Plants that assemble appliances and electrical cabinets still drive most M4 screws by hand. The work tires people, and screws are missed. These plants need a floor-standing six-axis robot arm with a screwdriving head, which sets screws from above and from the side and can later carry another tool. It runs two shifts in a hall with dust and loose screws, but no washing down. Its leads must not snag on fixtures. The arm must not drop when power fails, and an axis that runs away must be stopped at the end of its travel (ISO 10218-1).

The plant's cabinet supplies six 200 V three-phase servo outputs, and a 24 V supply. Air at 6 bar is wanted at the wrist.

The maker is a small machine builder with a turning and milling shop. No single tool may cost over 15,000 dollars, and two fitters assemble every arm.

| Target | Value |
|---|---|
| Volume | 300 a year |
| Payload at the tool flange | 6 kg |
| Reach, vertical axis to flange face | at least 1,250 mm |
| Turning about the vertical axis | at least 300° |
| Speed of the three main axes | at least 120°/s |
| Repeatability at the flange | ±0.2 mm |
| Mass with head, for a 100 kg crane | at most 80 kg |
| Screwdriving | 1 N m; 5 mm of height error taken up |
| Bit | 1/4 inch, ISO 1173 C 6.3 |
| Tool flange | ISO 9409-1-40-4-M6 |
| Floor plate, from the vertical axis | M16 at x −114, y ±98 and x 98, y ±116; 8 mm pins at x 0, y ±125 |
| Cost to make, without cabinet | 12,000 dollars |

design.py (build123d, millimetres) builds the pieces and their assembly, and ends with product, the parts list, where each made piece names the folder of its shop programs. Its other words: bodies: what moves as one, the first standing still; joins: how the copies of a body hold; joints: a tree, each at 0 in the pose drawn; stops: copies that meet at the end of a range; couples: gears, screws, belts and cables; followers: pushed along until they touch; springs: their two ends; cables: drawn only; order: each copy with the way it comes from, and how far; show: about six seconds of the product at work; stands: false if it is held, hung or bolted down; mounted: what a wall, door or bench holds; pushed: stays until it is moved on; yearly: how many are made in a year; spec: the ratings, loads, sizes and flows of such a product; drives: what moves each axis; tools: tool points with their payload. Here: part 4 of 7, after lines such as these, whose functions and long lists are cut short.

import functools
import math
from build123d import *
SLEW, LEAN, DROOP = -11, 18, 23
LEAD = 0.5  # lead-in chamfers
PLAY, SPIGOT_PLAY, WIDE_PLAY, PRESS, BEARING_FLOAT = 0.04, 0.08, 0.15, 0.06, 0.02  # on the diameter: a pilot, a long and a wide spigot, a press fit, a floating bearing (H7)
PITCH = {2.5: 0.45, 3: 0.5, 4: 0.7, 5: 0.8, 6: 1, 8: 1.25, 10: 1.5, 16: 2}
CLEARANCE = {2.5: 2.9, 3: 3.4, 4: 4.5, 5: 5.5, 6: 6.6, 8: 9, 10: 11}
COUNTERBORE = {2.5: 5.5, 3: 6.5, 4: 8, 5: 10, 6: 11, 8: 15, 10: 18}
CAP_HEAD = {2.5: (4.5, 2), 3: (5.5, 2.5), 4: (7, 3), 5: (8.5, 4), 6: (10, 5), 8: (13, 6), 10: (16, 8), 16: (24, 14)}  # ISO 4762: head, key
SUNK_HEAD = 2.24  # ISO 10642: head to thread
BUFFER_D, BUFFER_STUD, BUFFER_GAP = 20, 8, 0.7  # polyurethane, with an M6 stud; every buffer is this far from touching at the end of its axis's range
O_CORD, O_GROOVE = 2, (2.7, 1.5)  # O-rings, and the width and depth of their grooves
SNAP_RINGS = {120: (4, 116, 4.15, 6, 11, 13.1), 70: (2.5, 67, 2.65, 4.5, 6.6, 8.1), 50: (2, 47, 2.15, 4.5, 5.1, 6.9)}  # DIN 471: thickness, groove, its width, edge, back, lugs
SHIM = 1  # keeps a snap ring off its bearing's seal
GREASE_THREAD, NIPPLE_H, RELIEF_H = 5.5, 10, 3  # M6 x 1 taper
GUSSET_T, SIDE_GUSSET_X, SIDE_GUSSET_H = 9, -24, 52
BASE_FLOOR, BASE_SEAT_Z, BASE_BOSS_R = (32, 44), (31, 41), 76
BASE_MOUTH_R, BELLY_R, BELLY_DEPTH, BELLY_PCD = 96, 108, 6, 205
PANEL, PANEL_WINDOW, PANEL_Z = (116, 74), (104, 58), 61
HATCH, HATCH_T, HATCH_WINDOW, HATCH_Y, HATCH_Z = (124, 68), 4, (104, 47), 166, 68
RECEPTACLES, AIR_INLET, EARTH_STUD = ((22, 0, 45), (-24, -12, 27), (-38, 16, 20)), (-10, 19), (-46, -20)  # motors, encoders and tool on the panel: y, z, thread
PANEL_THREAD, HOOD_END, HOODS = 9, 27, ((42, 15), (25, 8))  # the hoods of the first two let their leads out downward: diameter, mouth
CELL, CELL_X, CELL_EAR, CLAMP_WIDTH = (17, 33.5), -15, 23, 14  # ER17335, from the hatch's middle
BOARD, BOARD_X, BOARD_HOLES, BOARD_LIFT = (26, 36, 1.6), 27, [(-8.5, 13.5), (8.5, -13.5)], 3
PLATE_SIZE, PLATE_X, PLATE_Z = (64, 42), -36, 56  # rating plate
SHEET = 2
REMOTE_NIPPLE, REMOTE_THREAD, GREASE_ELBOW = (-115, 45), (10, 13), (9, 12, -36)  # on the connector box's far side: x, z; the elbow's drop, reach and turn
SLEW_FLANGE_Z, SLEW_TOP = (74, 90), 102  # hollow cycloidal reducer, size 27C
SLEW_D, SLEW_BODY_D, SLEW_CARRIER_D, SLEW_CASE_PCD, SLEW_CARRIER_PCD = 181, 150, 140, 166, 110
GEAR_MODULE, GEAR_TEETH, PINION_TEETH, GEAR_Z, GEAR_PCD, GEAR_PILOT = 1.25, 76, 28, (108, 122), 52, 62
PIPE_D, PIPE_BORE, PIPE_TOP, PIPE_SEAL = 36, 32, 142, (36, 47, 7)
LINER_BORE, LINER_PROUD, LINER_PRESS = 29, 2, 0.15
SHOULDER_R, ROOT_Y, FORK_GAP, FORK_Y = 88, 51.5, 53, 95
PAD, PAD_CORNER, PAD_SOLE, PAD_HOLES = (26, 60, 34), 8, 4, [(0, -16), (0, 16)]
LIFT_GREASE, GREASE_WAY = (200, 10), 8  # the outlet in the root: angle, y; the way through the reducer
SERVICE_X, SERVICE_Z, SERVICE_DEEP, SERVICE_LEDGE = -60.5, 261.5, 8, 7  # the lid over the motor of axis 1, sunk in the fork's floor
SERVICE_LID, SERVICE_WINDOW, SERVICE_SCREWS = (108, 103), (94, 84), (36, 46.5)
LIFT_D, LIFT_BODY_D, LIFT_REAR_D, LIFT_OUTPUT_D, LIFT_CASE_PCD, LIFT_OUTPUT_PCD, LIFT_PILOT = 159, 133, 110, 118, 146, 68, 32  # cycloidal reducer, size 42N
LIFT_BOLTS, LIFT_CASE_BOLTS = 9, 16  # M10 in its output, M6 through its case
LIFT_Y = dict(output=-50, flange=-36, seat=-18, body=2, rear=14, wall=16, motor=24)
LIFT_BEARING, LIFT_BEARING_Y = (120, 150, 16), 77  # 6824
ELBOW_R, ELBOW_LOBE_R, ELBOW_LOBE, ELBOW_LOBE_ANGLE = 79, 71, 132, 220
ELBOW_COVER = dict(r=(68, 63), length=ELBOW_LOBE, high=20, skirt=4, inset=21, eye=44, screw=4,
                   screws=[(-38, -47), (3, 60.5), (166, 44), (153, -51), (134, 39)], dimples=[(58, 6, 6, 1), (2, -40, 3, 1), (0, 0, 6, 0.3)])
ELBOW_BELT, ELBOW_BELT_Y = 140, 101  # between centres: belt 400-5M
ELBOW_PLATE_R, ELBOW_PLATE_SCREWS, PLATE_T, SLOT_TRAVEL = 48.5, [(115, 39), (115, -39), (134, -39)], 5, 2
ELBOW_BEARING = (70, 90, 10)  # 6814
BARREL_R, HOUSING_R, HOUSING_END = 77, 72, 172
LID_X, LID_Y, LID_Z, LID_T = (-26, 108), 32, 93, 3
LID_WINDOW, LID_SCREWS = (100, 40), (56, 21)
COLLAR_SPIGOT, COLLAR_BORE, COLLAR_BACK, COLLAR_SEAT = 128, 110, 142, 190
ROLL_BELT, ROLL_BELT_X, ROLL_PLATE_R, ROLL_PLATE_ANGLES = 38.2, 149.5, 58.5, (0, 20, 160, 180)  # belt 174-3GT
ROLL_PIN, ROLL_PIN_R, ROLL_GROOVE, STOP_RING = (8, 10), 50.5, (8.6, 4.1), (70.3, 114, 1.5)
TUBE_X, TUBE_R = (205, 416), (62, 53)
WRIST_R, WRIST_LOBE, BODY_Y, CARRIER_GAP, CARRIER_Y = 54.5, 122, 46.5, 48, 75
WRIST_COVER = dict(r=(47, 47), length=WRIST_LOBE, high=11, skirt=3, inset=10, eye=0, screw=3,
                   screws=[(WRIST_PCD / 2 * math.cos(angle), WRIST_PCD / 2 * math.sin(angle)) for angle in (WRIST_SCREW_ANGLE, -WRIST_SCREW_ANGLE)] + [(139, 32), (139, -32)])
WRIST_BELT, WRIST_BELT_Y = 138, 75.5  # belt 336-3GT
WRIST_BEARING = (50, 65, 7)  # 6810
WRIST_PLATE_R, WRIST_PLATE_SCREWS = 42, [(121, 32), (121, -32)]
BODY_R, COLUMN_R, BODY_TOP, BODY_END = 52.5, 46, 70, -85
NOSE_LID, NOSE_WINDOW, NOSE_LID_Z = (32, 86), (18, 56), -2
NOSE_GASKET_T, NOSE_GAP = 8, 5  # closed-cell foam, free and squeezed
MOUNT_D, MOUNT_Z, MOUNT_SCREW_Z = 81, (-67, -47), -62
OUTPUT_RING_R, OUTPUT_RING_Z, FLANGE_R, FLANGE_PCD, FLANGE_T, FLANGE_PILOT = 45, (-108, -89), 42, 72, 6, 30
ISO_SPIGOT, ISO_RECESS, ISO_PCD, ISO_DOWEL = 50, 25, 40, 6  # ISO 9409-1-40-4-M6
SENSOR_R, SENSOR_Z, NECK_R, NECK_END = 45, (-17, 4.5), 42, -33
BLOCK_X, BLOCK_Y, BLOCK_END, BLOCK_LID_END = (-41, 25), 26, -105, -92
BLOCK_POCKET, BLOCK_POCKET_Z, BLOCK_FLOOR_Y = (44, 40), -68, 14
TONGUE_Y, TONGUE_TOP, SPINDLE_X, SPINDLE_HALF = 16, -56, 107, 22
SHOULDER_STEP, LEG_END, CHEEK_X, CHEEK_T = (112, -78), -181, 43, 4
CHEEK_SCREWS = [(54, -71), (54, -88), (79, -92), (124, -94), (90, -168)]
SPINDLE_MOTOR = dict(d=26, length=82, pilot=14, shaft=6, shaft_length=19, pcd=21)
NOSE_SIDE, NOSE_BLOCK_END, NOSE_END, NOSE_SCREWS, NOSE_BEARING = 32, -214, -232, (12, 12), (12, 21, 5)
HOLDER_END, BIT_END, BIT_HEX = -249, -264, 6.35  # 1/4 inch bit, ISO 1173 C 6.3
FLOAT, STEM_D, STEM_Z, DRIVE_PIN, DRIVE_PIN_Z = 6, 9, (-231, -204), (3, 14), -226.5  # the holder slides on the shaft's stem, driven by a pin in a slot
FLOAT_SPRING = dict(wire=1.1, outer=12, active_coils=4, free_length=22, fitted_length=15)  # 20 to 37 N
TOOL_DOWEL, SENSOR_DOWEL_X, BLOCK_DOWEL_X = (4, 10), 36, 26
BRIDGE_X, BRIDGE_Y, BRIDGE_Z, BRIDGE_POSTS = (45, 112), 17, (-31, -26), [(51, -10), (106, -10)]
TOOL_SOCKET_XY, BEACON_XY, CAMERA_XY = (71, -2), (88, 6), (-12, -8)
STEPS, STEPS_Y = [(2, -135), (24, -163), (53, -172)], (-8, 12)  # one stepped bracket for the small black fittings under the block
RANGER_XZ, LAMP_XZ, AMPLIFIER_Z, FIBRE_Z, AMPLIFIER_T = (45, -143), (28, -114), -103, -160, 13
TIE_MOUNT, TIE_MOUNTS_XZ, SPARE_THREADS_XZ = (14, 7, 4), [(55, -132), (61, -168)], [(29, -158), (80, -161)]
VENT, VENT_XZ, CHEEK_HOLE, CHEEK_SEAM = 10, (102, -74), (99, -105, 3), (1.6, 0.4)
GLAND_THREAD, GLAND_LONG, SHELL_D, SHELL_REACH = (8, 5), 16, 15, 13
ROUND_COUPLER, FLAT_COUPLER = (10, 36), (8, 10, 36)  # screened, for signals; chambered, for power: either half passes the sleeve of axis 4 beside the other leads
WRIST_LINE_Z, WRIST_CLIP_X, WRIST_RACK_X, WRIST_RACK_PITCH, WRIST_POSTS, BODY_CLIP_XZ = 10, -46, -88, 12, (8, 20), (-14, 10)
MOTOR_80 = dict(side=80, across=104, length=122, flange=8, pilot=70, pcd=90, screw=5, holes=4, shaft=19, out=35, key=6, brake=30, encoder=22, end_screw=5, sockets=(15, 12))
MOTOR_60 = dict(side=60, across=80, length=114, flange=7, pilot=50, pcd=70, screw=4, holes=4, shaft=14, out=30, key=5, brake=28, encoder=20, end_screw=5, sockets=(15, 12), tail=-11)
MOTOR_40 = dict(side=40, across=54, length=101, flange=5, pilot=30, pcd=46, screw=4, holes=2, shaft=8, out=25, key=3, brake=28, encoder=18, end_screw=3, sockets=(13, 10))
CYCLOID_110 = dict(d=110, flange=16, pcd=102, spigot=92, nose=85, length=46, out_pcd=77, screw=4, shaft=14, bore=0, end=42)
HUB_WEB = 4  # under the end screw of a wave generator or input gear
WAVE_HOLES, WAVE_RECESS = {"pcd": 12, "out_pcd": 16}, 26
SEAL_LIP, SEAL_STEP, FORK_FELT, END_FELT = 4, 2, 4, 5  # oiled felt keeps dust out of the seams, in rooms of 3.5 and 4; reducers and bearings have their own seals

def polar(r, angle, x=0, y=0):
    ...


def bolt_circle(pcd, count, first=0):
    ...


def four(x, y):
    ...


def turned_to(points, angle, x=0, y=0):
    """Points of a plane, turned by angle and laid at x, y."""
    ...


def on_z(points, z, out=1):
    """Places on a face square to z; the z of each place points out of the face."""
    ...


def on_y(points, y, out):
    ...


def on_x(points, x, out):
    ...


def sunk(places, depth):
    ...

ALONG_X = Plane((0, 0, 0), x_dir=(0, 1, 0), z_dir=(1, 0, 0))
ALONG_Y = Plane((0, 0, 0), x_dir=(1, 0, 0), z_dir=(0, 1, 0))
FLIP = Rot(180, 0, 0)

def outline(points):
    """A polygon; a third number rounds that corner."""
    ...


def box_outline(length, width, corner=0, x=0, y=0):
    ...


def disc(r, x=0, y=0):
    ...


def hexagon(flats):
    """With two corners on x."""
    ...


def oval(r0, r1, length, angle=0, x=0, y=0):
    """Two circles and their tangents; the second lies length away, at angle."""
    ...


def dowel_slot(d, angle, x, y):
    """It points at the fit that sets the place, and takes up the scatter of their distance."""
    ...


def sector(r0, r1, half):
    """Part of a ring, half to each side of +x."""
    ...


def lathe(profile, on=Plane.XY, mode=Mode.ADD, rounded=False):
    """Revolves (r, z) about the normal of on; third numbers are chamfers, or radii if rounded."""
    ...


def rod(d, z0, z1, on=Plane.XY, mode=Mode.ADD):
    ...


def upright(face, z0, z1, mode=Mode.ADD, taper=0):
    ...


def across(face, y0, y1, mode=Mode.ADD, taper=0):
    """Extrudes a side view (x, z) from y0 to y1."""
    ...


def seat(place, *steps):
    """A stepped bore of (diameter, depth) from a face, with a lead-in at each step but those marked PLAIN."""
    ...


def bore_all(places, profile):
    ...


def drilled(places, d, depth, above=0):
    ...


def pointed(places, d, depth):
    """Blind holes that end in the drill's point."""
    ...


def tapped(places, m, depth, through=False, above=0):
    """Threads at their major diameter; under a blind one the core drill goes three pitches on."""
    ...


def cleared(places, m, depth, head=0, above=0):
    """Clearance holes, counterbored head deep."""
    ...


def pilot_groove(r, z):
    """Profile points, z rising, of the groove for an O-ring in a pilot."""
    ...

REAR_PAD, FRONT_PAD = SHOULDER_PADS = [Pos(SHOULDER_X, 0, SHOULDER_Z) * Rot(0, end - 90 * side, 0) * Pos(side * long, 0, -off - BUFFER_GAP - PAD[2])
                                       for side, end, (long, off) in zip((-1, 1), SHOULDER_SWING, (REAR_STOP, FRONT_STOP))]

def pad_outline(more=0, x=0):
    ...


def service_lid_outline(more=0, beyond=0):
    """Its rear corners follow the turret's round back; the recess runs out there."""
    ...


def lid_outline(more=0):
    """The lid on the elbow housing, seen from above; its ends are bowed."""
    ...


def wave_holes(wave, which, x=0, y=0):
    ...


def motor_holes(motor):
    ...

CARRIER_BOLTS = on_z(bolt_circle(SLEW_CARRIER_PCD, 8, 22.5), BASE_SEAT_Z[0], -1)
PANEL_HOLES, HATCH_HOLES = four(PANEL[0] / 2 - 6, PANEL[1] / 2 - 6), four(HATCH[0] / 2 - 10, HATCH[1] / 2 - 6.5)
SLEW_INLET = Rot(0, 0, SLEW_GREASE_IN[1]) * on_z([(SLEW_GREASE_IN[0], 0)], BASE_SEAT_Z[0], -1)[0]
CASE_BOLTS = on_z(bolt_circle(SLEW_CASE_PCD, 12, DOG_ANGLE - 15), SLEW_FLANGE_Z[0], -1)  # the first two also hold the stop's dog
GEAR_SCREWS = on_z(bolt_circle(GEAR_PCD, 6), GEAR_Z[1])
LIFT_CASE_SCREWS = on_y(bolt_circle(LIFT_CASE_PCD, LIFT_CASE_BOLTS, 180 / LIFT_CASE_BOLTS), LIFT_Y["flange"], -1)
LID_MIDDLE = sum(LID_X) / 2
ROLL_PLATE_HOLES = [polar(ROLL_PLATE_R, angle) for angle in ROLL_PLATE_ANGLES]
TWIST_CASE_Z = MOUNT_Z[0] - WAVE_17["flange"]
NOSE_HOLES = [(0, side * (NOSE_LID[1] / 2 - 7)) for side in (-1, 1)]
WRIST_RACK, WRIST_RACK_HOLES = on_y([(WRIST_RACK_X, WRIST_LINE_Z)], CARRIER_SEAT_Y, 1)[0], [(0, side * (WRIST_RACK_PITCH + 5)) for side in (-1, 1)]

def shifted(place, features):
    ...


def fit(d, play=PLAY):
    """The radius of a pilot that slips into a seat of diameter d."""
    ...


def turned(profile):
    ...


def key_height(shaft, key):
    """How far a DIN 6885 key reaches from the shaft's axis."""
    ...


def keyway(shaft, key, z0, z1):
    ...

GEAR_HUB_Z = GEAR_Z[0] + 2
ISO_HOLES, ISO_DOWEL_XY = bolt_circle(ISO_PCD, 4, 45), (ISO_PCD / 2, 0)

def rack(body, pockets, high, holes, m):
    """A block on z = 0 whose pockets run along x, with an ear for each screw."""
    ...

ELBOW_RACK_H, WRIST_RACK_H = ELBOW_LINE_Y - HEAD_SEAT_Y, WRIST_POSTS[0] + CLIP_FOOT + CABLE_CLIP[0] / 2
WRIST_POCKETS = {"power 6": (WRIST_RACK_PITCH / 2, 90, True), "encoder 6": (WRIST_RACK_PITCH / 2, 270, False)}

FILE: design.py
def make_wrist_rack():
    half, top = WRIST_RACK_PITCH + 1, WRIST_RACK_H + ROUND_COUPLER[0] / 2 + 2
    body = outline([(-half, 0), (half, 0), (half, top, 3), (-half, top, 3)])
    return rack(body, WRIST_POCKETS, WRIST_RACK_H, WRIST_RACK_HOLES, 3)


# ======== Sheet pieces ========

def plate(face, thick, holes=(), taps=(), slots=()):
    """A flat piece on z = 0. holes: (x, y, d); taps: (x, y, thread); slots: (x, y, screw, angle)."""
    with BuildPart() as part:
        upright(face, 0, thick)
        for x, y, d in (*holes, *taps):
            rod(d, 0, thick, Plane((x, y, 0)), Mode.SUBTRACT)
        for x, y, m, angle in slots:
            r = 0.6 * m  # ISO 273, coarse
            upright(oval(r, r, 2 * SLOT_TRAVEL, angle, *polar(-SLOT_TRAVEL, angle, x, y)), 0, thick, Mode.SUBTRACT)
    return part.part


def sized(points, d):
    return [(x, y, d) for x, y in points]


def make_belly_plate():
    return plate(disc(BELLY_R - 0.5), SHEET, sized(bolt_circle(BELLY_PCD, 6, 30), CLEARANCE[4]))


PANEL_PORTS = [(-y, z, d) for y, z, d in (*RECEPTACLES, (*AIR_INLET, 12))]
EARTH_XY = (-EARTH_STUD[0], EARTH_STUD[1])


def make_connector_plate():
    return plate(box_outline(*PANEL, 5), SHEET, sized(PANEL_HOLES, CLEARANCE[4]) + [(x, y, d + 0.3) for x, y, d in PANEL_PORTS] + [(*EARTH_XY, CLEARANCE[5])])


CLAMP_HOLES, BOARD_POSTS = [(CELL_X - CELL_EAR, 0), (CELL_X + CELL_EAR, 0)], turned_to(BOARD_HOLES, 0, BOARD_X)


def make_battery_hatch():
    return plate(box_outline(*HATCH, 5), HATCH_T, sized(HATCH_HOLES, CLEARANCE[4]), sized(CLAMP_HOLES + BOARD_POSTS, 3))


def make_battery_board():
    return plate(box_outline(*BOARD[:2], 1), BOARD[2], sized(BOARD_HOLES, 3.2))


def make_rating_plate():
    """It is notched round the side gusset."""
    w, h, x, top = PLATE_SIZE[0] / 2, PLATE_SIZE[1] / 2, SIDE_GUSSET_X - PLATE_X, SIDE_GUSSET_H - PLATE_Z + 1
    return plate(outline([(-w, -h, 2), (x - 6, -h), (x - 6, top, 1), (x + 6, top, 1), (x + 6, -h), (w, -h, 2), (w, h, 2), (-w, h, 2)]), 0.5)


def motor_plate(face, motor, screws, m):
    """A motor's plate, with the motor's axis at its origin; it slides along x to tighten the belt."""
    return plate(face, PLATE_T, [(0, 0, motor["pilot"] + 0.3)], sized(motor_holes(motor), motor["screw"]), [(x, y, m, 0) for x, y in screws])


def cut_disc(r, x, flat):
    """A disc about x, cut off square at flat."""
    y = math.sqrt(r * r - (x - flat) ** 2)
    with BuildSketch() as sketch:
        with BuildLine():
            ThreePointArc((flat, -y), (x + r, 0), (flat, y))
            Line((flat, y), (flat, -y))
        make_face()
        fillet(sketch.vertices(), 3)
    return sketch.face()


def make_axis_3_plate():
    screws = turned_to(ELBOW_PLATE_SCREWS + ELBOW_COVER["screws"][-1:], 0, -ELBOW_BELT)
    return motor_plate(cut_disc(ELBOW_PLATE_R + 0.5, ELBOW_LOBE - ELBOW_BELT - SLOT_TRAVEL, -34), MOTOR_60, screws, 4)


def make_axis_4_plate():
    with BuildSketch() as sketch:
        add(cut_disc(COLLAR_SPIGOT / 2 - 0.4, 0.4 - ROLL_BELT - SLOT_TRAVEL, -ROLL_BELT - 8))
        add(oval(19, 19, 20, 180, -ROLL_BELT), mode=Mode.SUBTRACT)
    return motor_plate(sketch.face(), MOTOR_40, turned_to(ROLL_PLATE_HOLES, -90, -ROLL_BELT), 3)


def make_axis_5_plate():
    screws = turned_to(WRIST_PLATE_SCREWS + WRIST_COVER["screws"][2:], 0, -WRIST_BELT)
    return motor_plate(cut_disc(WRIST_PLATE_R, WRIST_LOBE - WRIST_BELT - SLOT_TRAVEL / 2, -25), MOTOR_40, screws, 3)


def make_turret_lid():
    """It is notched round the rear pad."""
    notch = Pos((REAR_PAD * Pos(0, 0, SERVICE_Z - REAR_PAD.position.Z)).position.X - SERVICE_X) * pad_outline(1)
    return plate((service_lid_outline() - notch).face(), SHEET, sized(four(*SERVICE_SCREWS), CLEARANCE[3]))


def shim(bearing):
    """It bears on the bearing's inner ring alone."""
    bore, d, _ = bearing
    return plate(disc(round(0.35 * bore + 0.15 * d, 1)), SHIM, [(0, 0, bore + 0.2)])


def make_shoulder_shim():
    return shim(LIFT_BEARING)


def make_elbow_shim():
    return shim(ELBOW_BEARING)


def make_wrist_shim():
    return shim(WRIST_BEARING)


def make_stop_ring():
    """It floats on the reducer's output and carries the stop pin of axis 4."""
    bore, d, thick = STOP_RING
    return plate(disc(d / 2), thick, [(0, 0, bore), (ROLL_PIN_R, 0, ROLL_PIN[0] + 0.2)])


def felt_ring(r, thick, wide=SEAL_LIP):
    return plate(disc(r), thick, [(0, 0, 2 * (r - wide) + 0.2)])


def make_axis_2_seal():
    return felt_ring(SHOULDER_R, FORK_FELT)


def make_axis_3_seal():
    return felt_ring(BARREL_R, FORK_FELT)


def make_axis_4_seal():
    return felt_ring(TUBE_R[0], END_FELT)


def make_axis_5_seal():
    return felt_ring(BODY_R, FORK_FELT)


def make_axis_6_seal():
    return felt_ring(OUTPUT_RING_R - 0.5, END_FELT, 5)


def make_elbow_lid():
    return plate(lid_outline(), LID_T, sized(turned_to(four(*LID_SCREWS), 0, LID_MIDDLE), CLEARANCE[4]))


def make_wrist_gasket():
    with BuildPart() as gasket:
        add(plate(box_outline(*NOSE_LID, 10), NOSE_GASKET_T, sized(NOSE_HOLES, 6)))
        upright(box_outline(*NOSE_WINDOW, 6), 0, NOSE_GASKET_T, Mode.SUBTRACT)
    return gasket.part


def make_wrist_lid():
    return plate(box_outline(NOSE_LID[0] - 2, NOSE_LID[1] - 2, 9), SHEET, sized(NOSE_HOLES, CLEARANCE[3]))


# ======== The screwdriving head ========

BLOCK_MIDDLE, TONGUE_END = sum(BLOCK_X) / 2, SPINDLE_X - SPINDLE_HALF - 0.5
NECK_PILOT = 30
TOOL_NECK = [(0, NECK_END), (NECK_R, NECK_END, LEAD), (NECK_R, SENSOR_Z[0], LEAD), (fit(NECK_PILOT), SENSOR_Z[0]), (fit(NECK_PILOT), SENSOR_Z[0] + 2, LEAD), (0, SENSOR_Z[0] + 2)]
NECK_HOLES = [polar(36, angle) for angle in (68, 112, 248, 292)]
NECK_SCREWS = on_z(NECK_HOLES, NECK_END + 4.5, -1)
BLOCK_SCREWS = on_z(turned_to(four(20, 16), 0, BLOCK_MIDDLE), SENSOR_Z[0] - 5)
BLOCK_LID_Z, BLOCK_LID = (NECK_END + BLOCK_LID_END) / 2, (BLOCK_X[1] - BLOCK_X[0], NECK_END - BLOCK_LID_END - 0.5)
BLOCK_LID_HOLES = four(BLOCK_LID[0] / 2 - 3.8, BLOCK_LID[1] / 2 - 3.8)
BLOCK_LID_PLACE = on_y([(BLOCK_MIDDLE, BLOCK_LID_Z)], -BLOCK_Y, -1)[0]
DRIVER_PLACE = on_y([(BLOCK_MIDDLE, BLOCK_POCKET_Z)], BLOCK_FLOOR_Y, -1)[0]
DRIVER_HOLES = [(-11, -11), (11, 11)]
CHEEK_PLACES = [on_y(CHEEK_SCREWS, side * TONGUE_Y, side) for side in (-1, 1)]
STEP_GRIP = 27
STEP_SCREWS = on_z([(x, sum(STEPS_Y) / 2) for x in (12, 74)], BLOCK_END - STEP_GRIP, -1)
WIRE_WAY_Z, WIRE_WAY_D, INLET_Z = -84.5, 6.5, -46  # from the block's pocket to the spindle motor
BLOCK_INLET = on_x([(TOOL_SOCKET_XY[1], INLET_Z)], BLOCK_X[1], 1)
BLOCK_OUTLET = on_z([(8, -17)], BLOCK_END, -1)
SENSOR_DOWEL, BLOCK_DOWELS = on_z([(SENSOR_DOWEL_X, 0)], SENSOR_Z[0]), on_z([(BLOCK_MIDDLE + side * BLOCK_DOWEL_X, 0) for side in (-1, 1)], NECK_END, -1)  # in the neck
DOWEL_HOLE = (TOOL_DOWEL[0], TOOL_DOWEL[1] / 2 + 1.5)


def neck_slot():
    return dowel_slot(TOOL_DOWEL[0], 0, SENSOR_DOWEL_X, 0)


def make_tool_neck():
    with BuildPart() as neck:
        lathe(TOOL_NECK)
        cleared(sunk(NECK_SCREWS, -4.5), 4, 16, head=4.5)
        cleared(sunk(BLOCK_SCREWS, -5), 5, 16, head=5)
        pointed(BLOCK_DOWELS, *DOWEL_HOLE)
        upright(neck_slot(), SENSOR_Z[0] - DOWEL_HOLE[1], SENSOR_Z[0], Mode.SUBTRACT)
    return neck.part


def block_side():
    x0, x1 = BLOCK_X
    return outline([(x0, NECK_END), (x0, BLOCK_END), (TONGUE_END, BLOCK_END), (TONGUE_END, TONGUE_TOP), (x1, TONGUE_TOP), (x1, NECK_END)])


def block_slot():
    return dowel_slot(TOOL_DOWEL[0], 0, BLOCK_MIDDLE + BLOCK_DOWEL_X, 0)


def make_drive_block():
    with BuildPart() as block:
        across(block_side(), -BLOCK_Y, BLOCK_Y)
        for side in (-1, 1):
            across(box_outline(80, 100, 0, BLOCK_X[1] + 40, -70), side * TONGUE_Y, side * BLOCK_Y, Mode.SUBTRACT)
        across(box_outline(*BLOCK_POCKET, 7, BLOCK_MIDDLE, BLOCK_POCKET_Z), -BLOCK_Y, BLOCK_FLOOR_Y, Mode.SUBTRACT)
        tapped(sunk(BLOCK_SCREWS, SENSOR_Z[0] - 5 - NECK_END), 5, 10)
        tapped(shifted(BLOCK_LID_PLACE, on_z(BLOCK_LID_HOLES, 0)), 3, 6)
        tapped(shifted(DRIVER_PLACE, on_z(DRIVER_HOLES, 0)), 3, 7)
        tapped(CHEEK_PLACES[0][:3] + CHEEK_PLACES[1][:3], 4, 7)
        tapped(sunk(STEP_SCREWS, STEP_GRIP), 5, 9)
        tapped(on_z(BRIDGE_POSTS[:1], TONGUE_TOP), 4, 7)
        drilled(on_x([(0, WIRE_WAY_Z)], TONGUE_END, 1), WIRE_WAY_D, TONGUE_END - BLOCK_MIDDLE - 12)
        drilled(BLOCK_INLET, GLAND_THREAD[0], GLAND_THREAD[1] + 1)
        pointed(BLOCK_INLET, GLAND_THREAD[0] - PITCH[GLAND_THREAD[0]], BLOCK_X[1] - BLOCK_MIDDLE)
        drilled(BLOCK_OUTLET, 8, 20)
        pointed([BLOCK_DOWELS[0] * FLIP], *DOWEL_HOLE)
        upright(block_slot(), NECK_END - DOWEL_HOLE[1], NECK_END, Mode.SUBTRACT)
        drilled(on_z([CAMERA_XY], BLOCK_END, -1), 16, 20)  # M16 x 1
    return block.part


def make_block_lid():
    return plate(box_outline(*BLOCK_LID, 2), LID_T, sized(BLOCK_LID_HOLES, CLEARANCE[3]))


CHEEK_SEAMS = [(CHEEK_X, SHOULDER_STEP[0], SHOULDER_STEP[1] - 2), (SPINDLE_X - SPINDLE_HALF, SPINDLE_X + SPINDLE_HALF, BLOCK_END - 1)]  # from, to, z


def cheek_seam(x0, x1, z):
    r = CHEEK_SEAM[0] / 2
    return oval(r, r, x1 - x0 - 6, 0, x0 + 3, z)


def cheek_blank():
    back, front = SPINDLE_X - SPINDLE_HALF, SPINDLE_X + SPINDLE_HALF
    edge = [(CHEEK_X, BLOCK_END, 1), (back, BLOCK_END, 2), (back, LEG_END, 1), (front, LEG_END, 1), (front, SHOULDER_STEP[1], 1), (*SHOULDER_STEP, 5.5), (SHOULDER_STEP[0], TONGUE_TOP, 1), (CHEEK_X, TONGUE_TOP, 1)]
    face = outline(edge) - box_outline(VENT, VENT, 1, *VENT_XZ)
    return plate(face.face(), CHEEK_T, sized(CHEEK_SCREWS, CLEARANCE[4]) + [CHEEK_HOLE])


def make_tool_cheek():
    with BuildPart() as cheek:
        add(cheek_blank())
        for seam in CHEEK_SEAMS:
            upright(cheek_seam(*seam), CHEEK_T - CHEEK_SEAM[1], CHEEK_T, Mode.SUBTRACT)
    return cheek.part


NOSE_PLACES = on_z(turned_to(four(*NOSE_SCREWS), 0, SPINDLE_X), LEG_END, -1)
SPINDLE_BORE, BLUE_LEAD_XY = SPINDLE_MOTOR["d"] + 1, (102, 6)
AMPLIFIER_SCREWS = on_x([(0, AMPLIFIER_Z + dz) for dz in (-20, 20)], SPINDLE_X + SPINDLE_HALF, 1)
SPINDLE_VENT = on_y([VENT_XZ], -TONGUE_Y, -1)
FIBRE_SCREWS = on_x([(0, FIBRE_Z)], SPINDLE_X + SPINDLE_HALF, 1)


def spindle_side():
    back, front = SPINDLE_X - SPINDLE_HALF, SPINDLE_X + SPINDLE_HALF
    return outline([(back, LEG_END), (front, LEG_END), (front, SHOULDER_STEP[1]), (*SHOULDER_STEP, 5.5), (SHOULDER_STEP[0], TONGUE_TOP), (back, TONGUE_TOP)])


def make_spindle_housing():
    with BuildPart() as housing:
        across(spindle_side(), -TONGUE_Y, TONGUE_Y)
        seat(on_z([(SPINDLE_X, 0)], LEG_END, -1)[0], (SPINDLE_BORE, SHOULDER_STEP[1] - 3 - LEG_END))
        tapped(NOSE_PLACES, 3, 11)
        tapped(CHEEK_PLACES[0][3:] + CHEEK_PLACES[1][3:], 4, 7)
        tapped(on_z(BRIDGE_POSTS[1:], TONGUE_TOP), 4, 7)
        tapped(AMPLIFIER_SCREWS + FIBRE_SCREWS, 3, 9, through=True)
        drilled(on_z([BLUE_LEAD_XY], TONGUE_TOP), 6, 26)
        drilled(SPINDLE_VENT, VENT, 2 * TONGUE_Y)  # the motor's room breathes by the lead's hole
        drilled(on_x([(0, WIRE_WAY_Z)], SPINDLE_X - SPINDLE_HALF, -1), WIRE_WAY_D, SPINDLE_HALF + 1)
    return housing.part


SPINDLE_FLANGE_T, HOLDER_R, HOLDER_SET_Z = 8, (7.5, 6), (-197.5, -244)
NOSE_TOP = LEG_END - SPINDLE_FLANGE_T
NOSE_SHOULDER = NOSE_TOP - NOSE_BEARING[2]
NOSE_STOCK_R = 23
SPINDLE_NOSE = [(8, NOSE_END), (9.5, NOSE_END), (11, NOSE_BLOCK_END), (NOSE_STOCK_R, NOSE_BLOCK_END), (NOSE_STOCK_R, NOSE_TOP), (NOSE_BEARING[1] / 2, NOSE_TOP, 0.3),
                (NOSE_BEARING[1] / 2, NOSE_SHOULDER), (9, NOSE_SHOULDER), (9, NOSE_SHOULDER - 10), (8, NOSE_SHOULDER - 12)]
HOLDER_TOP = STEM_Z[1] - FLOAT_SPRING["fitted_length"]
SPINDLE_SHAFT = [(0, STEM_Z[0]), (fit(STEM_D), STEM_Z[0], LEAD), (fit(STEM_D), STEM_Z[1]), (HOLDER_R[0], STEM_Z[1]), (HOLDER_R[0], NOSE_SHOULDER), (NOSE_BEARING[0] / 2, NOSE_SHOULDER),
                 (NOSE_BEARING[0] / 2, NOSE_TOP, 0.3), (0, NOSE_TOP)]
BIT_HOLDER = [(0, HOLDER_END), (HOLDER_R[1], HOLDER_END), (HOLDER_R[0], NOSE_END), (HOLDER_R[0], HOLDER_TOP, 0.3), (0, HOLDER_TOP)]
DRIVE_PIN_PLACE = on_y([(0, DRIVE_PIN_Z)], HOLDER_R[0], 1)[0]
SPINDLE_SCREWS = on_z(bolt_circle(SPINDLE_MOTOR["pcd"], 2, 90), NOSE_TOP + 3, -1)
NOSE_BOLTS = on_z(four(*NOSE_SCREWS), NOSE_BLOCK_END + 3.2, -1)
HOLDER_SET_SCREWS = [on_y([(0, z)], HOLDER_R[0], 1)[0] for z in HOLDER_SET_Z]
BIT_DEPTH, SHAFT_DEPTH, STEM_DEPTH = 10, 12, HOLDER_TOP - STEM_Z[0] + FLOAT + 0.2
RACE_RELIEF = (18, 0.5)  # the flange holds the bearing's outer ring and clears the inner one


def make_spindle_flange():
    with BuildPart() as flange:
        upright(box_outline(NOSE_SIDE, NOSE_SIDE, 2), NOSE_TOP, LEG_END)
        seat(Pos(0, 0, LEG_END), (SPINDLE_MOTOR["pilot"], SPINDLE_FLANGE_T))
        drilled(on_z([(0, 0)], NOSE_TOP, -1), *RACE_RELIEF)
        cleared(sunk(SPINDLE_SCREWS, -3), 2.5, SPINDLE_FLANGE_T, head=3)
        cleared(on_z(four(*NOSE_SCREWS), NOSE_TOP, -1), 3, SPINDLE_FLANGE_T)
    return flange.part

def make_spindle_nose():
    with BuildPart() as nose:
        lathe(SPINDLE_NOSE)
        upright(box_outline(NOSE_SIDE, NOSE_SIDE, 2), NOSE_END, NOSE_TOP, Mode.INTERSECT)
        cleared(sunk(NOSE_BOLTS, -3.2), 3, NOSE_TOP - NOSE_BLOCK_END, head=3.2)
        drilled(on_y([(0, HOLDER_SET_Z[0])], NOSE_SIDE / 2, 1), 4.5, 9)  # reaches the shaft's set screw
    return nose.part


def reamed(place, d, depth):
    """A blind reamed hole; its drill goes a little deeper."""
    drilled([place], d, depth)
    pointed([place], d - 0.15, depth + 0.6)


def drive_slot():
    r = DRIVE_PIN[0] / 2 + 0.05
    return oval(r, r, FLOAT, 90, 0, DRIVE_PIN_Z)


def make_spindle_shaft():
    with BuildPart() as shaft:
        lathe(SPINDLE_SHAFT)
        reamed(Pos(0, 0, NOSE_TOP), SPINDLE_MOTOR["shaft"], SHAFT_DEPTH)
        across(drive_slot(), -STEM_D, STEM_D, Mode.SUBTRACT)
        tapped(HOLDER_SET_SCREWS[:1], 3, 5, through=True)
    return shaft.part


def make_float_spring():
    return tube(FLOAT_SPRING["outer"] - 2 * FLOAT_SPRING["wire"], FLOAT_SPRING["outer"], FLOAT_SPRING["fitted_length"])


def make_bit_holder():
    with BuildPart() as holder:
        lathe(BIT_HOLDER)
        reamed(Pos(0, 0, HOLDER_TOP), STEM_D, STEM_DEPTH)
        pointed(on_z([(0, 0)], HOLDER_END, -1), BIT_HEX + 0.1, BIT_DEPTH + 1)
        upright(hexagon(BIT_HEX + 0.1), HOLDER_END, HOLDER_END + BIT_DEPTH, Mode.SUBTRACT)
        drilled([DRIVE_PIN_PLACE], DRIVE_PIN[0], 2 * HOLDER_R[0])
        tapped(HOLDER_SET_SCREWS[1:], 3, 5, through=True)
    return holder.part


RANGER_SCREWS = on_y([(RANGER_XZ[0] + dx, RANGER_XZ[1]) for dx in (-14, 14)], STEPS_Y[0], -1)
LAMP_SCREWS = on_y([(LAMP_XZ[0] - 8, LAMP_XZ[1])], STEPS_Y[0], -1)
SPARE_THREADS = on_y(SPARE_THREADS_XZ, STEPS_Y[0], -1)  # for a screw feeder; plugged


def steps_side():
    (x0, z0), (x1, z1), (x2, z2) = STEPS
    return outline([(x0, BLOCK_END, 1), (x0, z0, 1), (x1, z0, 5), (x1, z1, 2), (x2, z1, 5), (x2, z2, 2), (TONGUE_END, z2, 1), (TONGUE_END, BLOCK_END, 1)])


def make_sensor_bracket():
    with BuildPart() as bracket:
        across(steps_side(), *STEPS_Y)
        bore_all(STEP_SCREWS, [(0, 45), (COUNTERBORE[5] / 2, 45), (COUNTERBORE[5] / 2, 0), (CLEARANCE[5] / 2, 0), (CLEARANCE[5] / 2, -STEP_GRIP), (0, -STEP_GRIP)])
        tapped(RANGER_SCREWS + LAMP_SCREWS, 3, 7)
        tapped(SPARE_THREADS, 4, 7)
    return bracket.part


def make_tool_bridge():
    face = box_outline(BRIDGE_X[1] - BRIDGE_X[0], 2 * BRIDGE_Y, 3, sum(BRIDGE_X) / 2)
    return plate(face, PLATE_T, sized(BRIDGE_POSTS, CLEARANCE[4]) + sized([BLUE_LEAD_XY], 6), sized([TOOL_SOCKET_XY, BEACON_XY], 12))  # M12 x 1


# ======== Bought parts, to their sizes ========

@functools.cache
def screw(standard, m, length):
    head, key = CAP_HEAD[m]
    tip = [(0, -length), (m / 2, -length, 0.6 * PITCH[m])]
    cone = SUNK_HEAD * m / 2
    shapes = {"ISO4762": (tip + [(m / 2, 0), (head / 2, 0), (head / 2, m, m / 10), (0, m)], m, key),
              "ISO10642": (tip + [(m / 2, m / 2 - cone), (cone, 0), (0, 0)], 0, 0.63 * m),
              "ISO7380": (tip + [(m / 2, 0), (0.95 * m, 0), (0.95 * m, 0.1 * m), (0.8 * m, 0.3 * m), (0.42 * m, 0.55 * m), (0, 0.55 * m)], 0.55 * m, 0.63 * m),
              "ISO4026": (tip + [(m / 2, 0), (0, 0)], 0, m / 2)}
    profile, top, flats = shapes[standard]
    with BuildPart() as part:
        lathe(profile)
        upright(hexagon(flats), top - 0.42 * m, top, Mode.SUBTRACT)
    return part.part


def spacer_thread(m, length):
    return min(2 * m, length - 2)


@functools.cache
def spacer(m, length, stud):
    """A hexagon spacer on z = 0, with its stud below and a tapped hole above."""
    with BuildPart() as part:
        upright(hexagon(CAP_HEAD[m][0]), 0, length)
        rod(m, -stud, 0)
        rod(m, length - spacer_thread(m, length), length, mode=Mode.SUBTRACT)
    return part.part


@functools.cache
def tube(bore, d, length):
    return turned([(bore / 2, 0), (d / 2, 0), (d / 2, length), (bore / 2, length)])


@functools.cache
def pin(d, length):
    """A dowel, a cell or a coupler, on z = 0."""
    edge = min(d / 10, LEAD)
    return turned([(0, 0), (d / 2, 0, edge), (d / 2, length, edge), (0, length)])


def buffer(high):
    return turned([(0, -BUFFER_STUD), (3, -BUFFER_STUD, LEAD), (3, 0), (BUFFER_D / 2, 0), (BUFFER_D / 2, high, 1), (0, high)])


def make_shoulder_pad():
    """The screws' heads bear on its steel sole."""
    with BuildPart() as pad:
        upright(pad_outline(), 0, PAD[2])
        cleared(on_z(PAD_HOLES, PAD[2]), 4, PAD[2], head=PAD[2] - PAD_SOLE)
    return pad.part


def o_ring(bore):
    with BuildPart() as ring:
        Torus((bore + O_CORD) / 2, O_CORD / 2)
    return ring.part


def grease_fitting(high):
    """A nipple, or a low relief valve; its taper thread seals before its hexagon seats."""
    with BuildPart() as fitting:
        rod(6, -GREASE_THREAD, LEAD)
        upright(hexagon(7), LEAD, RELIEF_H)
        if high > RELIEF_H:
            lathe([(0, RELIEF_H), (2.4, RELIEF_H), (2.4, high - 4.5), (3.25, high - 3), (2.2, high), (0, high)])
    return fitting.part


GREASE_TUBE = 4


def make_remote_nipple():
    """A nipple on a bulkhead body, with a tube fitting inside the wall."""
    d, inside = REMOTE_THREAD
    with BuildPart() as nipple:
        rod(d, -inside, LEAD)
        upright(hexagon(12), LEAD, 5)
        add(Pos(0, 0, 5 - LEAD) * grease_fitting(NIPPLE_H))
        rod(GREASE_TUBE + RUN, -inside, 8 - inside, mode=Mode.SUBTRACT)
    return nipple.part


def make_grease_elbow():
    """Its tube leaves along x."""
    drop, reach, _ = GREASE_ELBOW
    with BuildPart() as elbow:
        rod(6, -GREASE_THREAD, LEAD)
        upright(hexagon(9), LEAD, drop + 5)
        rod(8, 0, reach, ALONG_X.shift_origin((0, 0, drop)))
        rod(GREASE_TUBE + RUN, 0, reach, ALONG_X.shift_origin((0, 0, drop)), Mode.SUBTRACT)
        rod(3, -GREASE_THREAD, drop + 1, mode=Mode.SUBTRACT)
    return elbow.part


def make_pipe_liner():
    low, r, out = BASE_SEAT_Z[0] - 3 - LINER_PROUD, LINER_BORE / 2, (PIPE_BORE + LINER_PRESS) / 2
    with BuildPart() as liner:
        lathe([(r, low, 1.2), (out, low), (out, PIPE_TOP), (PIPE_D / 2 - 0.3, PIPE_TOP), (PIPE_D / 2 - 0.3, PIPE_TOP + 2 * LINER_PROUD), (r, PIPE_TOP + 2 * LINER_PROUD, 3)], rounded=True)
    return liner.part


def nut(m, flats, high):
    with BuildPart() as part:
        upright(hexagon(flats), 0, high)
        rod(m, 0, high, mode=Mode.SUBTRACT)
    return part.part


def bearing_ring(sizes, outer):
    """One ring of a deep-groove ball bearing on z = 0; the balls are drawn with the outer one."""
    bore, d, wide = sizes
    race, ball = bore / 2 + (d - bore) / 6, wide / 4
    track = lambda r: [(r, wide), (r, wide / 2 + ball), (r - ball / 2, wide / 2), (r, wide / 2 - ball), (r, 0)]
    return turned([(d / 2, 0, 0.3), (d / 2, wide, 0.3), *track(race + 0.04)] if outer else [(bore / 2, 0), (bore / 2, wide), *track(race)])


def retaining_ring(journal):
    """DIN 471, as it sits in its groove: widest at its back, with two lugs for the pliers."""
    thick, groove, _, _, back, lug = SNAP_RINGS[journal]
    r = groove / 2
    with BuildPart() as ring:
        upright(disc(r + 0.75 * back, -0.25 * back), 0, thick)
        upright(sector(r, r + lug, math.degrees(lug / r)), 0, thick)
        rod(groove, 0, thick, mode=Mode.SUBTRACT)
        upright(box_outline(journal, lug / 3, 0, journal / 2), 0, thick, Mode.SUBTRACT)
        drilled(on_z([(r + lug / 2, side * 0.62 * lug) for side in (-1, 1)], thick), round(lug / 3.5), thick)
    return ring.part


def lip_seal(sizes):
    bore, d, wide = sizes
    return turned([(d / 2, 0), (d / 2, wide), (bore / 2 + 1, wide), (bore / 2, wide / 3), (bore / 2 + 1.5, 1), (bore / 2 + 2.5, wide - 2), (d / 2 - 2, wide - 2), (d / 2 - 2, 0)])


def octagon(motor):
    """A motor's body, cut away at the corners for the screws."""
    half = motor["side"] / 2
    cut = (motor["pcd"] / 2 - CAP_HEAD[motor["screw"]][0] / 2 - 0.8) * math.sqrt(2) - half
    return outline([p for k in range(4) for p in turned_to([(half, -cut), (half, cut)], 90 * k)])


def shaft_key(shaft, key, z0, z1):
    upright(box_outline(key_height(shaft, key), key - 0.04, 0, key_height(shaft, key) / 2), z0, z1)


RUN = 0.1  # play between the parts of a bought unit, on the diameter
ENCODER_SHARE = 0.72  # of a motor's side


def motor_stator(motor):
    """A servo motor has its face on z = 0, its shaft up and its sockets toward +x."""
    side, back = motor["side"], motor["brake"] + motor["encoder"] - motor["length"]
    with BuildPart() as stator:
        upright(box_outline(side, side), -motor["flange"], 0)
        rod(motor["across"], -motor["flange"], 0, mode=Mode.INTERSECT)
        upright(octagon(motor), back, -motor["flange"])
        rod(motor["pilot"] - PLAY, 0, 2.5)
        rod(motor["shaft"] + RUN, back, 3, mode=Mode.SUBTRACT)
        rod(side / 2 + 1, back, -motor["flange"] - 4, mode=Mode.SUBTRACT)
        cleared(on_z(motor_holes(motor), 0), motor["screw"], motor["flange"])
    return stator.part


def shaft_end(motor):
    return Pos(0, 0, motor["out"])


def motor_rotor(motor):
    back = motor["brake"] + motor["encoder"] - motor["length"]
    with BuildPart() as rotor:
        lathe([(0, 8 - motor["length"]), (motor["shaft"] / 2, 8 - motor["length"]), (motor["shaft"] / 2, back + 0.1), (motor["side"] / 4, back + 0.1), (motor["side"] / 4, -motor["flange"] - 4.1),
               ((motor["shaft"] - PLAY) / 2, -motor["flange"] - 4.1), ((motor["shaft"] - PLAY) / 2, motor["out"], LEAD), (0, motor["out"])])
        shaft_key(motor["shaft"], motor["key"], motor["out"] * 0.36, motor["out"] - 2)
        drilled([shaft_end(motor)], motor["end_screw"], 3 * motor["end_screw"])
    return rotor.part


def motor_brake(motor):
    end = motor["encoder"] - motor["length"]
    with BuildPart() as brake:
        upright(octagon(motor), end, end + motor["brake"])
        rod(motor["shaft"] + RUN, end, end + motor["brake"], mode=Mode.SUBTRACT)
    return brake.part


def motor_sockets(motor):
    """The mouths of the two keyed plugs, for power and brake and for the encoder: on the encoder's side, or on its tail."""
    beside = (motor["sockets"][1] + 1) / 2, -(motor["sockets"][0] + 1) / 2
    if "tail" in motor:
        return on_z([(u, motor["tail"]) for u in beside], -motor["length"] - 6, -1)
    return on_x([(u, motor["encoder"] / 2 - motor["length"]) for u in beside], motor["side"] / 2, 1)


def motor_encoder(motor):
    side, end = motor["side"], -motor["length"]
    with BuildPart() as encoder:
        rod(ENCODER_SHARE * side, end, end + motor["encoder"])
        upright(box_outline(side / 2 - 5, sum(motor["sockets"]) + 1.5, 0, side / 4 - 2.5), end + 2, end + motor["encoder"])
        for place, d in zip(motor_sockets(motor), motor["sockets"]):
            rod(d, -6, 0, Plane(place))
        rod(motor["shaft"] + RUN, end + 7, end + motor["encoder"], mode=Mode.SUBTRACT)
    return encoder.part


def wave_case(wave):
    """A strain-wave unit has its mounting face on z = 0, its output down and its input up. The case holds the flexspline and the crossed-roller ring."""
    nose, top, shaft, pilot = (wave["nose"] + RUN) / 2, wave["flange"], (wave.get("mouth", wave["shaft"]) + RUN) / 2, wave.get("recess", WAVE_RECESS) / 2
    recess = [(pilot, top), (pilot, top - 3), (shaft, top - 3)] if shaft < pilot - 2 else [(shaft, top)]
    with BuildPart() as case:
        lathe([(nose, -4), (fit(wave["spigot"]), -4, LEAD), (fit(wave["spigot"]), 0), (wave["d"] / 2, 0), (wave["d"] / 2, top, LEAD), *recess, (shaft, 5.05), (nose + 2, 5.05), (nose + 2, 0.95), (nose, 0.95)])
        cleared(on_z(wave_holes(wave, "pcd"), top), wave["screw"], top)
    return case.part


def wave_output(wave):
    nose, cam, end = wave["nose"] / 2, 0.34 * wave["nose"], -wave["length"]
    middle = wave["shaft"] / 2 + 0.1 if wave["bore"] > 10 else 0
    with BuildPart() as output:
        lathe([(middle, end), (fit(wave["nose"]), end, LEAD), (fit(wave["nose"]), -5), (nose, -4), (nose, 1), (nose + 1.95, 1), (nose + 1.95, 5), (cam + 0.1, 5), (cam + 0.1, end + 6), (middle, end + 6)])
        drilled(on_z(wave_holes(wave, "out_pcd"), end, -1), wave["screw"], 10)
    return output.part


TWIST_SHAFT_Z = MOUNT_Z[1] - MOTOR_40["out"] - TWIST_CASE_Z  # the end of the motor's shaft, in the reducer of axis 6


def wave_generator(wave):
    shaft, cam, low = wave["shaft"] / 2, 0.34 * wave["nose"], (7.5 if "mouth" in wave else 6.1) - wave["length"]
    hollow = wave["bore"] > 10
    start = [(wave["bore"] / 2, 1 - wave["length"]), (shaft, 1 - wave["length"]), (shaft, low)] if hollow else [(wave["bore"] / 2, low)]
    with BuildPart() as generator:
        lathe([*start, (cam, low), (cam, low + 11), (shaft, low + 11), (shaft, wave["end"], LEAD), (wave["bore"] / 2, wave["end"])])
        if not wave["bore"]:
            shaft_key(wave["shaft"], 3, wave["flange"] + 3, wave["end"] - 1)
        elif not hollow:
            rod(wave["shaft"], TWIST_SHAFT_Z - HUB_WEB, TWIST_SHAFT_Z)
            cleared(on_z([(0, 0)], TWIST_SHAFT_Z), MOTOR_40["end_screw"], HUB_WEB)
            keyway(wave["bore"], MOTOR_40["key"], TWIST_SHAFT_Z, wave["end"])
    return generator.part


def elbow_reducer(part):
    """The cycloidal reducer of axis 3, laid out like a strain-wave unit; its discs are drawn with the output."""
    unit = CYCLOID_110
    nose, shaft, cam, end = unit["nose"] / 2, unit["shaft"] / 2, 15, -unit["length"]
    with BuildPart() as piece:
        if part == "case":
            add(wave_case(unit))
        elif part == "output":
            lathe([(0, end), (fit(unit["nose"]), end, LEAD), (fit(unit["nose"]), -5), (nose, -4), (nose, 1), (nose + 1.95, 1), (nose + 1.95, 5), (cam + 0.1, 5), (cam + 0.1, end + 6), (0, end + 6)])
            drilled(on_z(wave_holes(unit, "out_pcd"), end, -1), unit["screw"], 10)
        else:
            lathe([(0, end + 6.1), (cam, end + 6.1), (cam, 4.9), (shaft, 4.9), (shaft, unit["end"], LEAD), (0, unit["end"])])
            shaft_key(unit["shaft"], 5, unit["flange"] + 3, unit["end"] - 1)
    return piece.part


SLEW_CARRIER_R, SLEW_CRANK_Z = 64, (70, 78, 90)
RING_O_RING_Z, CASE_O_RING_Y = SLEW_FLANGE_Z[1] + 5, LIFT_Y["seat"] + 12


def slew_reducer(part):
    """The hollow cycloidal reducer of axis 1: its carrier stands on the base, and its case turns."""
    (low, high), floor, (z0, z1, z2), r, hub = SLEW_FLANGE_Z, BASE_SEAT_Z[1], SLEW_CRANK_Z, SLEW_CARRIER_R, GEAR_PILOT / 2
    with BuildPart() as piece:
        if part == "carrier":
            lathe([(21.5, floor), (fit(SLEW_CARRIER_D), floor, LEAD), (fit(SLEW_CARRIER_D), floor + 6), (r, floor + 6), (r, low), (r + 4, low), (r + 4, high), (r, high), (r, SLEW_TOP - 5),
                   (hub + 0.1, SLEW_TOP - 5), (hub + 0.1, z2 + 0.1), (hub + 3.1, z2 + 0.1), (hub + 3.1, z1 - 0.1), (hub + 0.1, z1 - 0.1), (hub + 0.1, z0 - 0.1), (21.5, z0 - 0.1)])
            drilled(sunk(CARRIER_BOLTS, floor - BASE_SEAT_Z[0]), 8, 17)
            drilled([SLEW_INLET], 6, SLEW_TOP)  # the grease's way up through the discs
        elif part == "case":
            r += RUN / 2
            lathe([(r, floor + 7), (fit(SLEW_BODY_D), floor + 7, 1), (fit(SLEW_BODY_D), low), (SLEW_D / 2, low, 1), (SLEW_D / 2, high, 1), (fit(SLEW_BODY_D), high), *pilot_groove(fit(SLEW_BODY_D), RING_O_RING_Z),
                   (fit(SLEW_BODY_D), SLEW_TOP, 1), (hub + 14, SLEW_TOP), (hub + 14, SLEW_TOP - 4.9), (r, SLEW_TOP - 4.9), (r, high + 0.05), (r + 4, high + 0.05), (r + 4, low - 0.05), (r, low - 0.05)])
            cleared(CASE_BOLTS, 8, high - low)
        else:
            lathe([(21.5, z0), (hub, z0), (hub, z1), (hub + 3, z1), (hub + 3, z2), (hub, z2), (hub, SLEW_TOP + 1), (fit(GEAR_PILOT), SLEW_TOP + 2), (fit(GEAR_PILOT), GEAR_HUB_Z, LEAD), (21.5, GEAR_HUB_Z)])
            drilled(sunk(GEAR_SCREWS, GEAR_Z[1] - GEAR_HUB_Z), 4, 10)
    return piece.part


LIFT_MOTOR = Plane((0, LIFT_Y["motor"], 0), x_dir=(0, 0, -1), z_dir=(0, -1, 0)).location
LIFT_OUTPUT_HOLES = bolt_circle(LIFT_OUTPUT_PCD, LIFT_BOLTS, LEAN)


def lift_reducer(part):
    """The cycloidal reducer of axis 2, with z along the arm's y: its output stays with the turret, and its case turns."""
    y, r = LIFT_Y, LIFT_OUTPUT_D / 2
    with BuildPart() as piece:
        if part == "output":
            lathe([(LIFT_PILOT / 2, y["output"], LEAD), (r, y["output"], 1), (r, y["flange"]), (r + 3, y["flange"]), (r + 3, y["seat"]), (r, y["seat"]), (r, y["body"]), (LIFT_REAR_D / 2, y["body"]),
                   (LIFT_REAR_D / 2, y["rear"], 1), (15 + RUN / 2, y["rear"]), (15 + RUN / 2, -22), (0, -22), (0, y["output"] + 5), (LIFT_PILOT / 2, y["output"] + 5)])
            drilled(on_z(LIFT_OUTPUT_HOLES, y["output"], -1), 10, 17)
            rod(GREASE_WAY, y["output"], y["rear"], mode=Mode.SUBTRACT)
        elif part == "case":
            r += RUN / 2
            lathe([(r, y["output"] + 2), (fit(LIFT_BODY_D), y["output"] + 2, 1), (fit(LIFT_BODY_D), y["flange"]), (LIFT_D / 2, y["flange"], LEAD), (LIFT_D / 2, y["seat"], LEAD), (fit(LIFT_BODY_D), y["seat"]),
                   *pilot_groove(fit(LIFT_BODY_D), CASE_O_RING_Y), (fit(LIFT_BODY_D), y["body"], 1), (r, y["body"]), (r, y["seat"] + 0.05), (r + 3, y["seat"] + 0.05), (r + 3, y["flange"] - 0.05), (r, y["flange"] - 0.05)])
            cleared(shifted(ALONG_Y.location.inverse(), LIFT_CASE_SCREWS), 6, y["seat"] - y["flange"])
        else:  # the input gear, in the motor's frame
            rod(30, 5, y["motor"] + 20)
            rod(MOTOR_80["shaft"], 5, MOTOR_80["out"], mode=Mode.SUBTRACT)
            keyway(MOTOR_80["shaft"], MOTOR_80["key"], 5, MOTOR_80["out"])
            cleared([Pos(0, 0, y["motor"] + 20)], MOTOR_80["end_screw"], y["motor"], head=y["motor"] + 20 - MOTOR_80["out"] - HUB_WEB)
    return piece.part


def pulley_radius(pulley):
    """Of the tips: the belt's cords run a little outside them."""
    return pulley["teeth"] * pulley["pitch"] / (2 * math.pi) - pulley["pitch"] / 8


def pulley_screw(pulley):
    """Thread, length and place of a pulley's set screw."""
    m, wall = 3 if pulley["hub"] < 20 else 4, (pulley["hub"] - pulley["bore"]) / 2
    return m, math.ceil(wall), on_y([(0, -pulley["belt"] / 2 - 2 - pulley["long"] / 2)], pulley["bore"] / 2 + math.ceil(wall), 1)[0]


def make_pulley(pulley):
    """A timing pulley with one flange: the belt's middle is on z = 0, the hub below. The two of a belt have their flanges on opposite sides."""
    r, half, groove = pulley_radius(pulley), pulley["belt"] / 2 + 1, 0.32 * pulley["pitch"]
    with BuildPart() as part:
        with BuildSketch(Plane.XY.offset(-half)):
            Circle(r)
            with PolarLocations(r - groove / 3, pulley["teeth"]):
                Circle(groove, mode=Mode.SUBTRACT)
        extrude(amount=2 * half)
        flange = -half - 1 if pulley.get("hub_flange") else half
        rod(2 * r + 4, flange, flange + 1)
        rod(pulley["hub"], -half - 1 - pulley["long"], -half)
        rod(pulley["bore"], -30, 30, mode=Mode.SUBTRACT)
        if pulley["key"]:
            keyway(pulley["bore"], pulley["key"], -30, 30)
        m, length, place = pulley_screw(pulley)
        drilled([place], m, length + 1)
    return part.part


def make_belt(motor_pulley, input_pulley, centres):
    """From the motor at the origin to the reducer on -x; its teeth are not drawn."""
    r0, r1, back, half = pulley_radius(motor_pulley), pulley_radius(input_pulley), 0.4 * motor_pulley["pitch"], motor_pulley["belt"] / 2
    with BuildPart() as belt:
        upright(oval(r0 + back, r1 + back, centres, 180), -half, half)
        upright(oval(r0, r1, centres, 180), -half, half, Mode.SUBTRACT)
    return belt.part


def panel_fitting(d, flange, out, inside, mouth):
    """A receptacle, air inlet or the like: its flange bears on z = 0 and its thread points down."""
    return turned([(0, -inside), (d / 2, -inside), (d / 2, 0), (flange / 2, 0), (flange / 2, 3, LEAD), (d / 2 - 0.5, 3), (d / 2 - 0.5, out, LEAD), (mouth / 2, out), (mouth / 2, 4), (0, 4)])


def hooded_receptacle(k):
    d, (hood, mouth) = RECEPTACLES[k][2], HOODS[k]
    with BuildPart() as receptacle:
        add(panel_fitting(d, d + 5, 16, PANEL_THREAD, d - 4))
        upright(Rot(0, 0, 90) * cut_disc(hood / 2, 0, -mouth), -HOOD_END, -PANEL_THREAD)
    return receptacle.part


AIR_TUBE, AIR_BORE, COLLET_DEEP = 4, 2.5, 10


def air_union(d, flange, inside, mouth):
    """A bulkhead union, with a push-in collet at each end."""
    with BuildPart() as union:
        add(panel_fitting(d, flange, 10, inside, mouth))
        rod(AIR_TUBE + RUN, -inside, COLLET_DEEP - inside, mode=Mode.SUBTRACT)
        rod(AIR_BORE, -inside, 10, mode=Mode.SUBTRACT)
    return union.part


SOCKET_RISE, SOCKET_TILT, SOCKET_REACH = 6, 18, 20
SOCKET_MOUTH = Pos(0, 0, SOCKET_RISE) * Rot(0, 90 - SOCKET_TILT, 0) * Pos(0, 0, SOCKET_REACH)


def make_wrist_socket():
    """A screw-in socket with an outside cable's angled plug on it."""
    with BuildPart() as gland:
        rod(12, -6, 0)
        upright(hexagon(15), 0, 3)
        rod(11, 3, SOCKET_RISE + 4)
        lathe([(0, -SOCKET_REACH), (5, -SOCKET_REACH), (5, -11), (6.5, -11), (6.5, -3), (4, 0), (0, 0)], Plane(SOCKET_MOUTH))
    return gland.part


def block(x, y, z, holes=(), m=3):
    """A housed module on z = 0, with clearance holes for its screws."""
    with BuildPart() as part:
        upright(box_outline(x, y, 1.5), 0, z)
        if holes:
            cleared(on_z(holes, z), m, z)
    return part.part


SENSOR_PLUG, SENSOR_GRIP = on_x([(0, sum(SENSOR_Z) / 2 + 1)], -SENSOR_R - 18, -1)[0], 8
SENSOR_SCREWS = on_z(ISO_HOLES, -SENSOR_GRIP, -1)


def make_force_sensor():
    with BuildPart() as sensor:
        lathe([(0, 0), (ISO_SPIGOT / 2, 0), (ISO_SPIGOT / 2, SENSOR_Z[1], LEAD), (SENSOR_R, SENSOR_Z[1], 1), (SENSOR_R, SENSOR_Z[0], 1), (NECK_PILOT / 2, SENSOR_Z[0]), (NECK_PILOT / 2, SENSOR_Z[0] + 3), (0, SENSOR_Z[0] + 3)])
        lathe([(0, -20), (3.5, -20), (3.5, -12), (5, -12), (5, -2), (3, 0), (0, 0)], Plane(SENSOR_PLUG))
        rod(7, SENSOR_R - 1, SENSOR_R + 11, Plane(on_x([(0, SENSOR_Z[0] + 5)], 0, 1)[0]))  # capped service socket
        cleared(on_z(ISO_HOLES, SENSOR_Z[0], -1), 6, 17, head=-SENSOR_Z[0] - SENSOR_GRIP)
        drilled(on_z([ISO_DOWEL_XY], 0), ISO_DOWEL, 6)
        drilled(on_z(NECK_HOLES, SENSOR_Z[0], -1), 4, 10)
        drilled([place * FLIP for place in SENSOR_DOWEL], *DOWEL_HOLE)
        drilled([Plane((u, v, -7), z_dir=(u, v, 0)).location for u, v in [polar(SENSOR_R, -75)]], 3, 2)
    return sensor.part
